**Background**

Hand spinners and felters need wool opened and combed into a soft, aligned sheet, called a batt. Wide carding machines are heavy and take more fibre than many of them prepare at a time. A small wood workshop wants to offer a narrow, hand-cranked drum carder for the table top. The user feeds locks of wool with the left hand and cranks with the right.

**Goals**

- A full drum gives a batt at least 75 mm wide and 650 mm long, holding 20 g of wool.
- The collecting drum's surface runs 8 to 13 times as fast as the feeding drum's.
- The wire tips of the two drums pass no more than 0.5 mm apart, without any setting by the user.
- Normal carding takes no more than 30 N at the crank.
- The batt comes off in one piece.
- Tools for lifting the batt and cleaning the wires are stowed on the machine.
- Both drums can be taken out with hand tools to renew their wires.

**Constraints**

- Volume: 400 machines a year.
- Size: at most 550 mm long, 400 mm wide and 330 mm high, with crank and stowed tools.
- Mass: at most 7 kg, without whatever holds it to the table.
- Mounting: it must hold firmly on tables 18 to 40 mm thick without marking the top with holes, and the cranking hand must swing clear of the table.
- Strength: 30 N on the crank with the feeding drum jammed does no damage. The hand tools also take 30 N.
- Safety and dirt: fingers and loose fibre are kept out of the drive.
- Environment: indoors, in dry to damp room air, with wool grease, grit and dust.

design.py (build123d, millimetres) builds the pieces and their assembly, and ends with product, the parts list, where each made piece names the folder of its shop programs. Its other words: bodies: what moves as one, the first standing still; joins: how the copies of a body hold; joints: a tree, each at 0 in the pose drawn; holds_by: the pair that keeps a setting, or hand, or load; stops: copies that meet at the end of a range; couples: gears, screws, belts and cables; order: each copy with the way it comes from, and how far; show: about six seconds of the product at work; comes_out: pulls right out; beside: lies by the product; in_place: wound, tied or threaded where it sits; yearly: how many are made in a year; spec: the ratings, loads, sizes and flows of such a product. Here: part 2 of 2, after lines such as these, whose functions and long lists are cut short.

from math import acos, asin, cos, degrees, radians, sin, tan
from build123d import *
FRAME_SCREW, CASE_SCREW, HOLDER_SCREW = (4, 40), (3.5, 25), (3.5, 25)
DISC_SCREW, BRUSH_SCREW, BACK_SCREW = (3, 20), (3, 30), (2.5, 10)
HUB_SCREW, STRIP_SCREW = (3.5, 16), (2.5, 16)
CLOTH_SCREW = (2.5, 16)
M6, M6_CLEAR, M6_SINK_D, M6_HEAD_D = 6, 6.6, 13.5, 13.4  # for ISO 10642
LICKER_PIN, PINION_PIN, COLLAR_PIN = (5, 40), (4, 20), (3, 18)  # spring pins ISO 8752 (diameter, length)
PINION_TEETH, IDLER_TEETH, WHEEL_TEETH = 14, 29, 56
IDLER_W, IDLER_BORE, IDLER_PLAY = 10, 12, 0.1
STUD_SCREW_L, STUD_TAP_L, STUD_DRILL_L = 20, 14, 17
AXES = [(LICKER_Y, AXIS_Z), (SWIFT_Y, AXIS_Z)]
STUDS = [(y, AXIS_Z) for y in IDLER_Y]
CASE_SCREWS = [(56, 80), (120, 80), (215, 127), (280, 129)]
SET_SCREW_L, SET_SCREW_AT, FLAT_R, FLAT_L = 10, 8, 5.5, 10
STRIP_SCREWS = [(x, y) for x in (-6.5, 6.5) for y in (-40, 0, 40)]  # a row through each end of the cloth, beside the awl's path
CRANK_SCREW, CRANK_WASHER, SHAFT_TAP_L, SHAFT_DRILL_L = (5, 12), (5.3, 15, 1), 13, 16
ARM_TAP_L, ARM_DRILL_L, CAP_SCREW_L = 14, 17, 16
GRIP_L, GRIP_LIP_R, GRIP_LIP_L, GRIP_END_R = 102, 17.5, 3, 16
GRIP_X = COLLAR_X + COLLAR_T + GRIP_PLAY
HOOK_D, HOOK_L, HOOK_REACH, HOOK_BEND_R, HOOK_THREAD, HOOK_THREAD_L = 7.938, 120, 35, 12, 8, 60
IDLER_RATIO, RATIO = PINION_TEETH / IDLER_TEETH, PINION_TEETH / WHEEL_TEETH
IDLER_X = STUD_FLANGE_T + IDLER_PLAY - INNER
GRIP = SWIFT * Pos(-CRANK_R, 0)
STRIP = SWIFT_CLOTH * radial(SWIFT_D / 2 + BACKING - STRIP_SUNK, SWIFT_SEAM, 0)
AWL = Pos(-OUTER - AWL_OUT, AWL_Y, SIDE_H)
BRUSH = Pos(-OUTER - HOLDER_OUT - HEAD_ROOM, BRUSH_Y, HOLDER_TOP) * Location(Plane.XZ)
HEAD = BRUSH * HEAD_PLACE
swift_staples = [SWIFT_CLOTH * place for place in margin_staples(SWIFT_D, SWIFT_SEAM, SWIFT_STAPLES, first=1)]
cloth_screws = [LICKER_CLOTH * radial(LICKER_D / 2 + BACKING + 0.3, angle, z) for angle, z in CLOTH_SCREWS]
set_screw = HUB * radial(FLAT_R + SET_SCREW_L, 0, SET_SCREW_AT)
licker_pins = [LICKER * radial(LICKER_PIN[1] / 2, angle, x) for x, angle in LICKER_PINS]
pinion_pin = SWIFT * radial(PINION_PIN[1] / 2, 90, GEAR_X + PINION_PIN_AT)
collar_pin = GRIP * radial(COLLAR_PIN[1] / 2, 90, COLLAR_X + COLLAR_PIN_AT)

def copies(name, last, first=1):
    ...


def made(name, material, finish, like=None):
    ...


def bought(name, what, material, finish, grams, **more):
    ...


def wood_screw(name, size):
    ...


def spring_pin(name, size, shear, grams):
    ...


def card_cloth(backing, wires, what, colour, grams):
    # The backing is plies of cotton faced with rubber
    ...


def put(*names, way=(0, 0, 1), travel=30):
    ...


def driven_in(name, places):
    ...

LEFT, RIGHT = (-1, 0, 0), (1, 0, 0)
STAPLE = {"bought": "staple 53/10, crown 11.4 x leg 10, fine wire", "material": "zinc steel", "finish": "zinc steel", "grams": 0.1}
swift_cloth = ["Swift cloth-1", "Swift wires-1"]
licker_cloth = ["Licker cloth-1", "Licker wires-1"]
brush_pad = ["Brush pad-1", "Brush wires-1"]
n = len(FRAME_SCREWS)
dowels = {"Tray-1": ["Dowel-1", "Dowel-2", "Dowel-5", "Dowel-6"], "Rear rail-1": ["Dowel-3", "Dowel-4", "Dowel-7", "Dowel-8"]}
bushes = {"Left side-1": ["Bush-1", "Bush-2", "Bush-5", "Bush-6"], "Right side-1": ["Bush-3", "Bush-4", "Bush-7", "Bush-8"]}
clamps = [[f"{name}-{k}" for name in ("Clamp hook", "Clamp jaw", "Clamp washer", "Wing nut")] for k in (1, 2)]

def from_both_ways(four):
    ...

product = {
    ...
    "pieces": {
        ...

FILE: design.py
        **made("Clamp hook", "mild steel S235", "zinc steel"),
        **made("Clamp jaw", "beech", "beech"),
        **card_cloth("Swift cloth", "Swift wires", "card cloth 100 x 800, 46 points a square inch, wire 11 high", "#7f9fa8 rubber", (260, 90)),
        **card_cloth("Licker cloth", "Licker wires", "card cloth 100 x 230, 46 points a square inch, wire 11 high", "#7f9fa8 rubber", (72, 25)),

        **card_cloth("Brush pad", "Brush wires", "coarse card cloth 40 x 58, wire 14 high", "#b89070 rubber", (3, 5)),
        "Swift staple": STAPLE,
        **bought("Bush", "flanged plain bush 12 x 14 x 9, flange 20, plastic", "filled pa6 with solid lubricant", "dark grey plastic", 0.77),
        **bought("Shim", "shim ring 12 x 18 x 1, steel, DIN 988", "steel strip, cold rolled", "steel", 1.1),
        **bought("Circlip", "shaft circlip DIN 471 12 x 1, groove 11.5 x 1.1", "spring steel", "blackened spring steel", 0.5, flexible=True),
        **bought("Dowel", "wood dowel 6 x 30, beech, fluted", "beech", "beech", 0.56),
        **bought("Crank washer", "large or penny washer ISO7093 M5, 15 x 1, zinc steel", "mild steel", "zinc steel", 1.2),
        **bought("Clamp washer", "large or penny washer ISO7093 M8, 24 x 2, zinc steel", "mild steel", "zinc steel", 6.2),
        **spring_pin("Licker pin", LICKER_PIN, 17.54, 3.7),
        **spring_pin("Pinion pin", PINION_PIN, 11.24, 1.2),
        **spring_pin("Collar pin", COLLAR_PIN, 6.32, 0.6),
        "Cap screw": {"bought": f"ISO10642 M{M6}x{CAP_SCREW_L}", "finish": "blackened steel"},
        "Stud screw": {"bought": f"ISO10642 M{M6}x{STUD_SCREW_L}"},
        "Set screw": {"bought": f"ISO4026 M{M6}x{SET_SCREW_L}"},
        "Crank screw": {"bought": "ISO7380 M{}x{}".format(*CRANK_SCREW), "finish": "blackened steel"},
        "Wing nut": {"bought": f"DIN315 M{HOOK_THREAD}"},
        **wood_screw("Hub screw", HUB_SCREW),
        **wood_screw("Strip screw", STRIP_SCREW),
        **wood_screw("Frame screw", FRAME_SCREW),
        **wood_screw("Case screw", CASE_SCREW),
        **wood_screw("Back screw", BACK_SCREW),
        **wood_screw("Holder screw", HOLDER_SCREW),
        **wood_screw("Disc screw", DISC_SCREW),
        **wood_screw("Brush screw", BRUSH_SCREW),
        **wood_screw("Cloth screw", CLOTH_SCREW),
    },
    "bodies": {
        "frame": ["Left side-1"],
        "swift": ["Crank shaft-1", "Circlip-1", "Pinion-1", "Pinion pin-1", *copies("Swift end", 2), "Swift shell-1", "Swift hub-1",
                  *copies("Hub screw", 3), "Set screw-1", *swift_cloth, *copies("Swift staple", len(swift_staples)),
                  "Seam strip-1", *copies("Strip screw", len(STRIP_SCREWS)),
                  "Crank arm-1", "Crank washer-1", "Crank screw-1", "Grip collar-1", "Collar pin-1", "Grip cap-1", "Cap screw-1"],
        "grip": ["Grip-1"],
        "rear idler": ["Rear idler-1"],
        "front idler": ["Front idler-1"],
        "licker-in": ["Licker shaft-1", *copies("Circlip", 3, 2), *copies("Licker pin", 2), "Wheel-1", "Licker body-1", "Guard disc-1", *copies("Disc screw", 3),
                      *licker_cloth, *copies("Cloth screw", len(cloth_screws))],
        "awl": ["Awl handle-1", "Awl spike-1"],
        "brush": ["Brush handle-1", "Brush head-1", *copies("Brush screw", 2), *brush_pad],
    },
    "joins": [
        *[[dowel, board, "glue"] for board in dowels for dowel in dowels[board]],  # dry in the sides, which come off and go back in line
        *[[bush, side, "press"] for side in bushes for bush in bushes[side]],
        *[[end, "Swift shell-1", "glue"] for end in copies("Swift end", 2)],
        *[["Pinion pin-1", part, "press"] for part in ("Crank shaft-1", "Pinion-1")],
        *[["Collar pin-1", part, "press"] for part in ("Crank arm-1", "Grip collar-1")],
        *[[pin, "Licker shaft-1", "press"] for pin in copies("Licker pin", 2)],
        ["Cap screw-1", "Crank arm-1", "glue"],  # a thread-locking compound that a key can undo
        [*brush_pad, "press"],  # bought as one, with hairpin wires set through the backing
        ["Awl spike-1", "Awl handle-1", "press"],
        ["Brush pad-1", "Brush head-1", "glue"],
    ],
    "joints": [
        {"name": "crank", "type": "hinge", "on": "frame", "moves": "swift", "at": [0, *AXES[1]], "axis": LEFT, "holds_by": "hand"},  # let go, it sinks
        {"name": "grip", "type": "hinge", "on": "swift", "moves": "grip", "at": list((GRIP * Pos(0, 0, GRIP_X + GRIP_L / 2)).position), "axis": LEFT},
        {"name": "rear idler", "type": "hinge", "on": "frame", "moves": "rear idler", "at": [IDLER_X + IDLER_W / 2, *STUDS[1]], "axis": LEFT},
        {"name": "front idler", "type": "hinge", "on": "frame", "moves": "front idler", "at": [IDLER_X + IDLER_W / 2, *STUDS[0]], "axis": LEFT},
        {"name": "licker-in", "type": "hinge", "on": "frame", "moves": "licker-in", "at": [0, *AXES[0]], "axis": LEFT},
        {"name": "awl", "type": "slide", "on": "frame", "moves": "awl", "at": list(AWL.position), "axis": [0, 0, 1], "range": [0, 140], "comes_out": True},
        {"name": "brush", "type": "slide", "on": "frame", "moves": "brush", "at": list(BRUSH.position), "axis": [0, 0, 1], "range": [0, 145], "comes_out": True},
    ],
    "stops": [{"joint": "awl", "at": 0, "between": ["Awl handle-1", "Left side-1"]},
              {"joint": "brush", "at": 0, "between": ["Brush handle-1", "Tool holder-1"]}],
    "couples": [
        {"follows": "rear idler", "drive": "crank", "ratio": -IDLER_RATIO, "between": ["Rear idler-1", "Pinion-1"]},
        {"follows": "front idler", "drive": "rear idler", "ratio": -1, "between": ["Front idler-1", "Rear idler-1"]},
        {"follows": "licker-in", "drive": "front idler", "ratio": -IDLER_TEETH / WHEEL_TEETH, "between": ["Wheel-1", "Front idler-1"]},
    ],
    "order": [
        # The gear train is built in the open on the left side; its pins are pressed into the bare shafts
        put("Left side-1"), *from_both_ways(bushes["Left side-1"]), put(*copies("Idler stud", 2), way=RIGHT), put(*copies("Stud screw", 2), way=LEFT),
        *[put(part, way=RIGHT) for part in ("Case back-1", "Wheel-1", "Front idler-1", "Rear idler-1")],
        {"group": "licker shaft", "steps": [put("Licker shaft-1"), *driven_in("Licker pin", licker_pins)]},

        {"group": "crank shaft", "steps": [put("Crank shaft-1"), put("Pinion-1", way=LEFT, travel=60), *driven_in("Pinion pin", [pinion_pin])]},
        put("@licker shaft", "@crank shaft", way=RIGHT, travel=50),
        put("Gear case-1", way=RIGHT, travel=170), put(*copies("Case screw", len(CASE_SCREWS)), *copies("Back screw", 2), way=LEFT),
        *[{"group": board, "steps": [put(board), *from_both_ways(dowels[board])]} for board in dowels],
        put(*[f"@{board}" for board in dowels], way=RIGHT), put(*copies("Frame screw", 2 * n, n + 1), way=LEFT, travel=50),

        {"group": "swift", "steps": [
            put("Swift shell-1"), put("Swift end-1", way=RIGHT), put("Swift end-2", way=LEFT), put("Swift hub-1", way=RIGHT), put(*copies("Hub screw", 3), way=RIGHT),
            {"put": swift_cloth, "in_place": "wound"}, *driven_in("Swift staple", swift_staples),
            *driven_in("Seam strip", [STRIP]), put(*copies("Strip screw", len(STRIP_SCREWS)), way=STRIP.z_axis.direction)]},
        put("@swift", way=RIGHT, travel=160), *driven_in("Set screw", [set_screw]),
        {"group": "licker-in", "steps": [
            put("Licker body-1"), {"put": licker_cloth, "in_place": "wound"}, *driven_in("Cloth screw", cloth_screws),
            put("Guard disc-1", way=RIGHT), put(*copies("Disc screw", 3), way=RIGHT)]},
        put("@licker-in", way=RIGHT, travel=150), put("Circlip-3", way=RIGHT),
        {"group": "right side", "steps": [put("Right side-1"), *from_both_ways(bushes["Right side-1"])]},
        put("@right side", way=RIGHT, travel=40), put(*copies("Frame screw", n), way=RIGHT, travel=50),
        put(*copies("Shim", 2), way=LEFT), put(*copies("Circlip", 2), way=LEFT),
        put("Tool holder-1", way=LEFT), put(*copies("Holder screw", 2), way=LEFT),
        {"group": "crank", "steps": [put("Crank arm-1"), put("Grip collar-1", way=RIGHT, travel=120), *driven_in("Collar pin", [collar_pin]),
                                     *[put(part, way=RIGHT, travel=120) for part in ("Grip-1", "Grip cap-1", "Cap screw-1")]]},
        *[put(part, way=RIGHT) for part in ("@crank", "Crank washer-1", "Crank screw-1")],
        {"group": "brush", "steps": [put("Brush handle-1"), *[put(*parts, way=HEAD.z_axis.direction, travel=40) for parts in (["Brush head-1"], copies("Brush screw", 2), brush_pad)]]},
        put("@brush", travel=150),
        {"group": "awl", "steps": [put("Awl handle-1"), put("Awl spike-1", way=(0, 0, -1), travel=40)]},
        put("@awl", travel=150),
        *[{"group": hook, "steps": [put(hook), *[put(part, way=LEFT, travel=60) for part in rest]]} for hook, *rest in clamps],
        put(*[f"@{hook}" for hook, *_ in clamps]),
    ],
    "beside": sum(clamps, []),
    "spec": {"grams": 6400, "loads": [{"on": "Grip-1", "newtons": 30, "way": [0, 0, -1]}],
             "work": [{"drive": "crank", "by": "hand", "out": "licker-in", "travel": 90, "newtons": 1500}]},
    "show": [{"move": {"crank": 1440, "grip": -1440}, "seconds": 4.5, "steady": True},
             {"move": {"awl": 140}, "seconds": 0.8}, {"move": {"awl": 0}, "seconds": 0.7}],
}
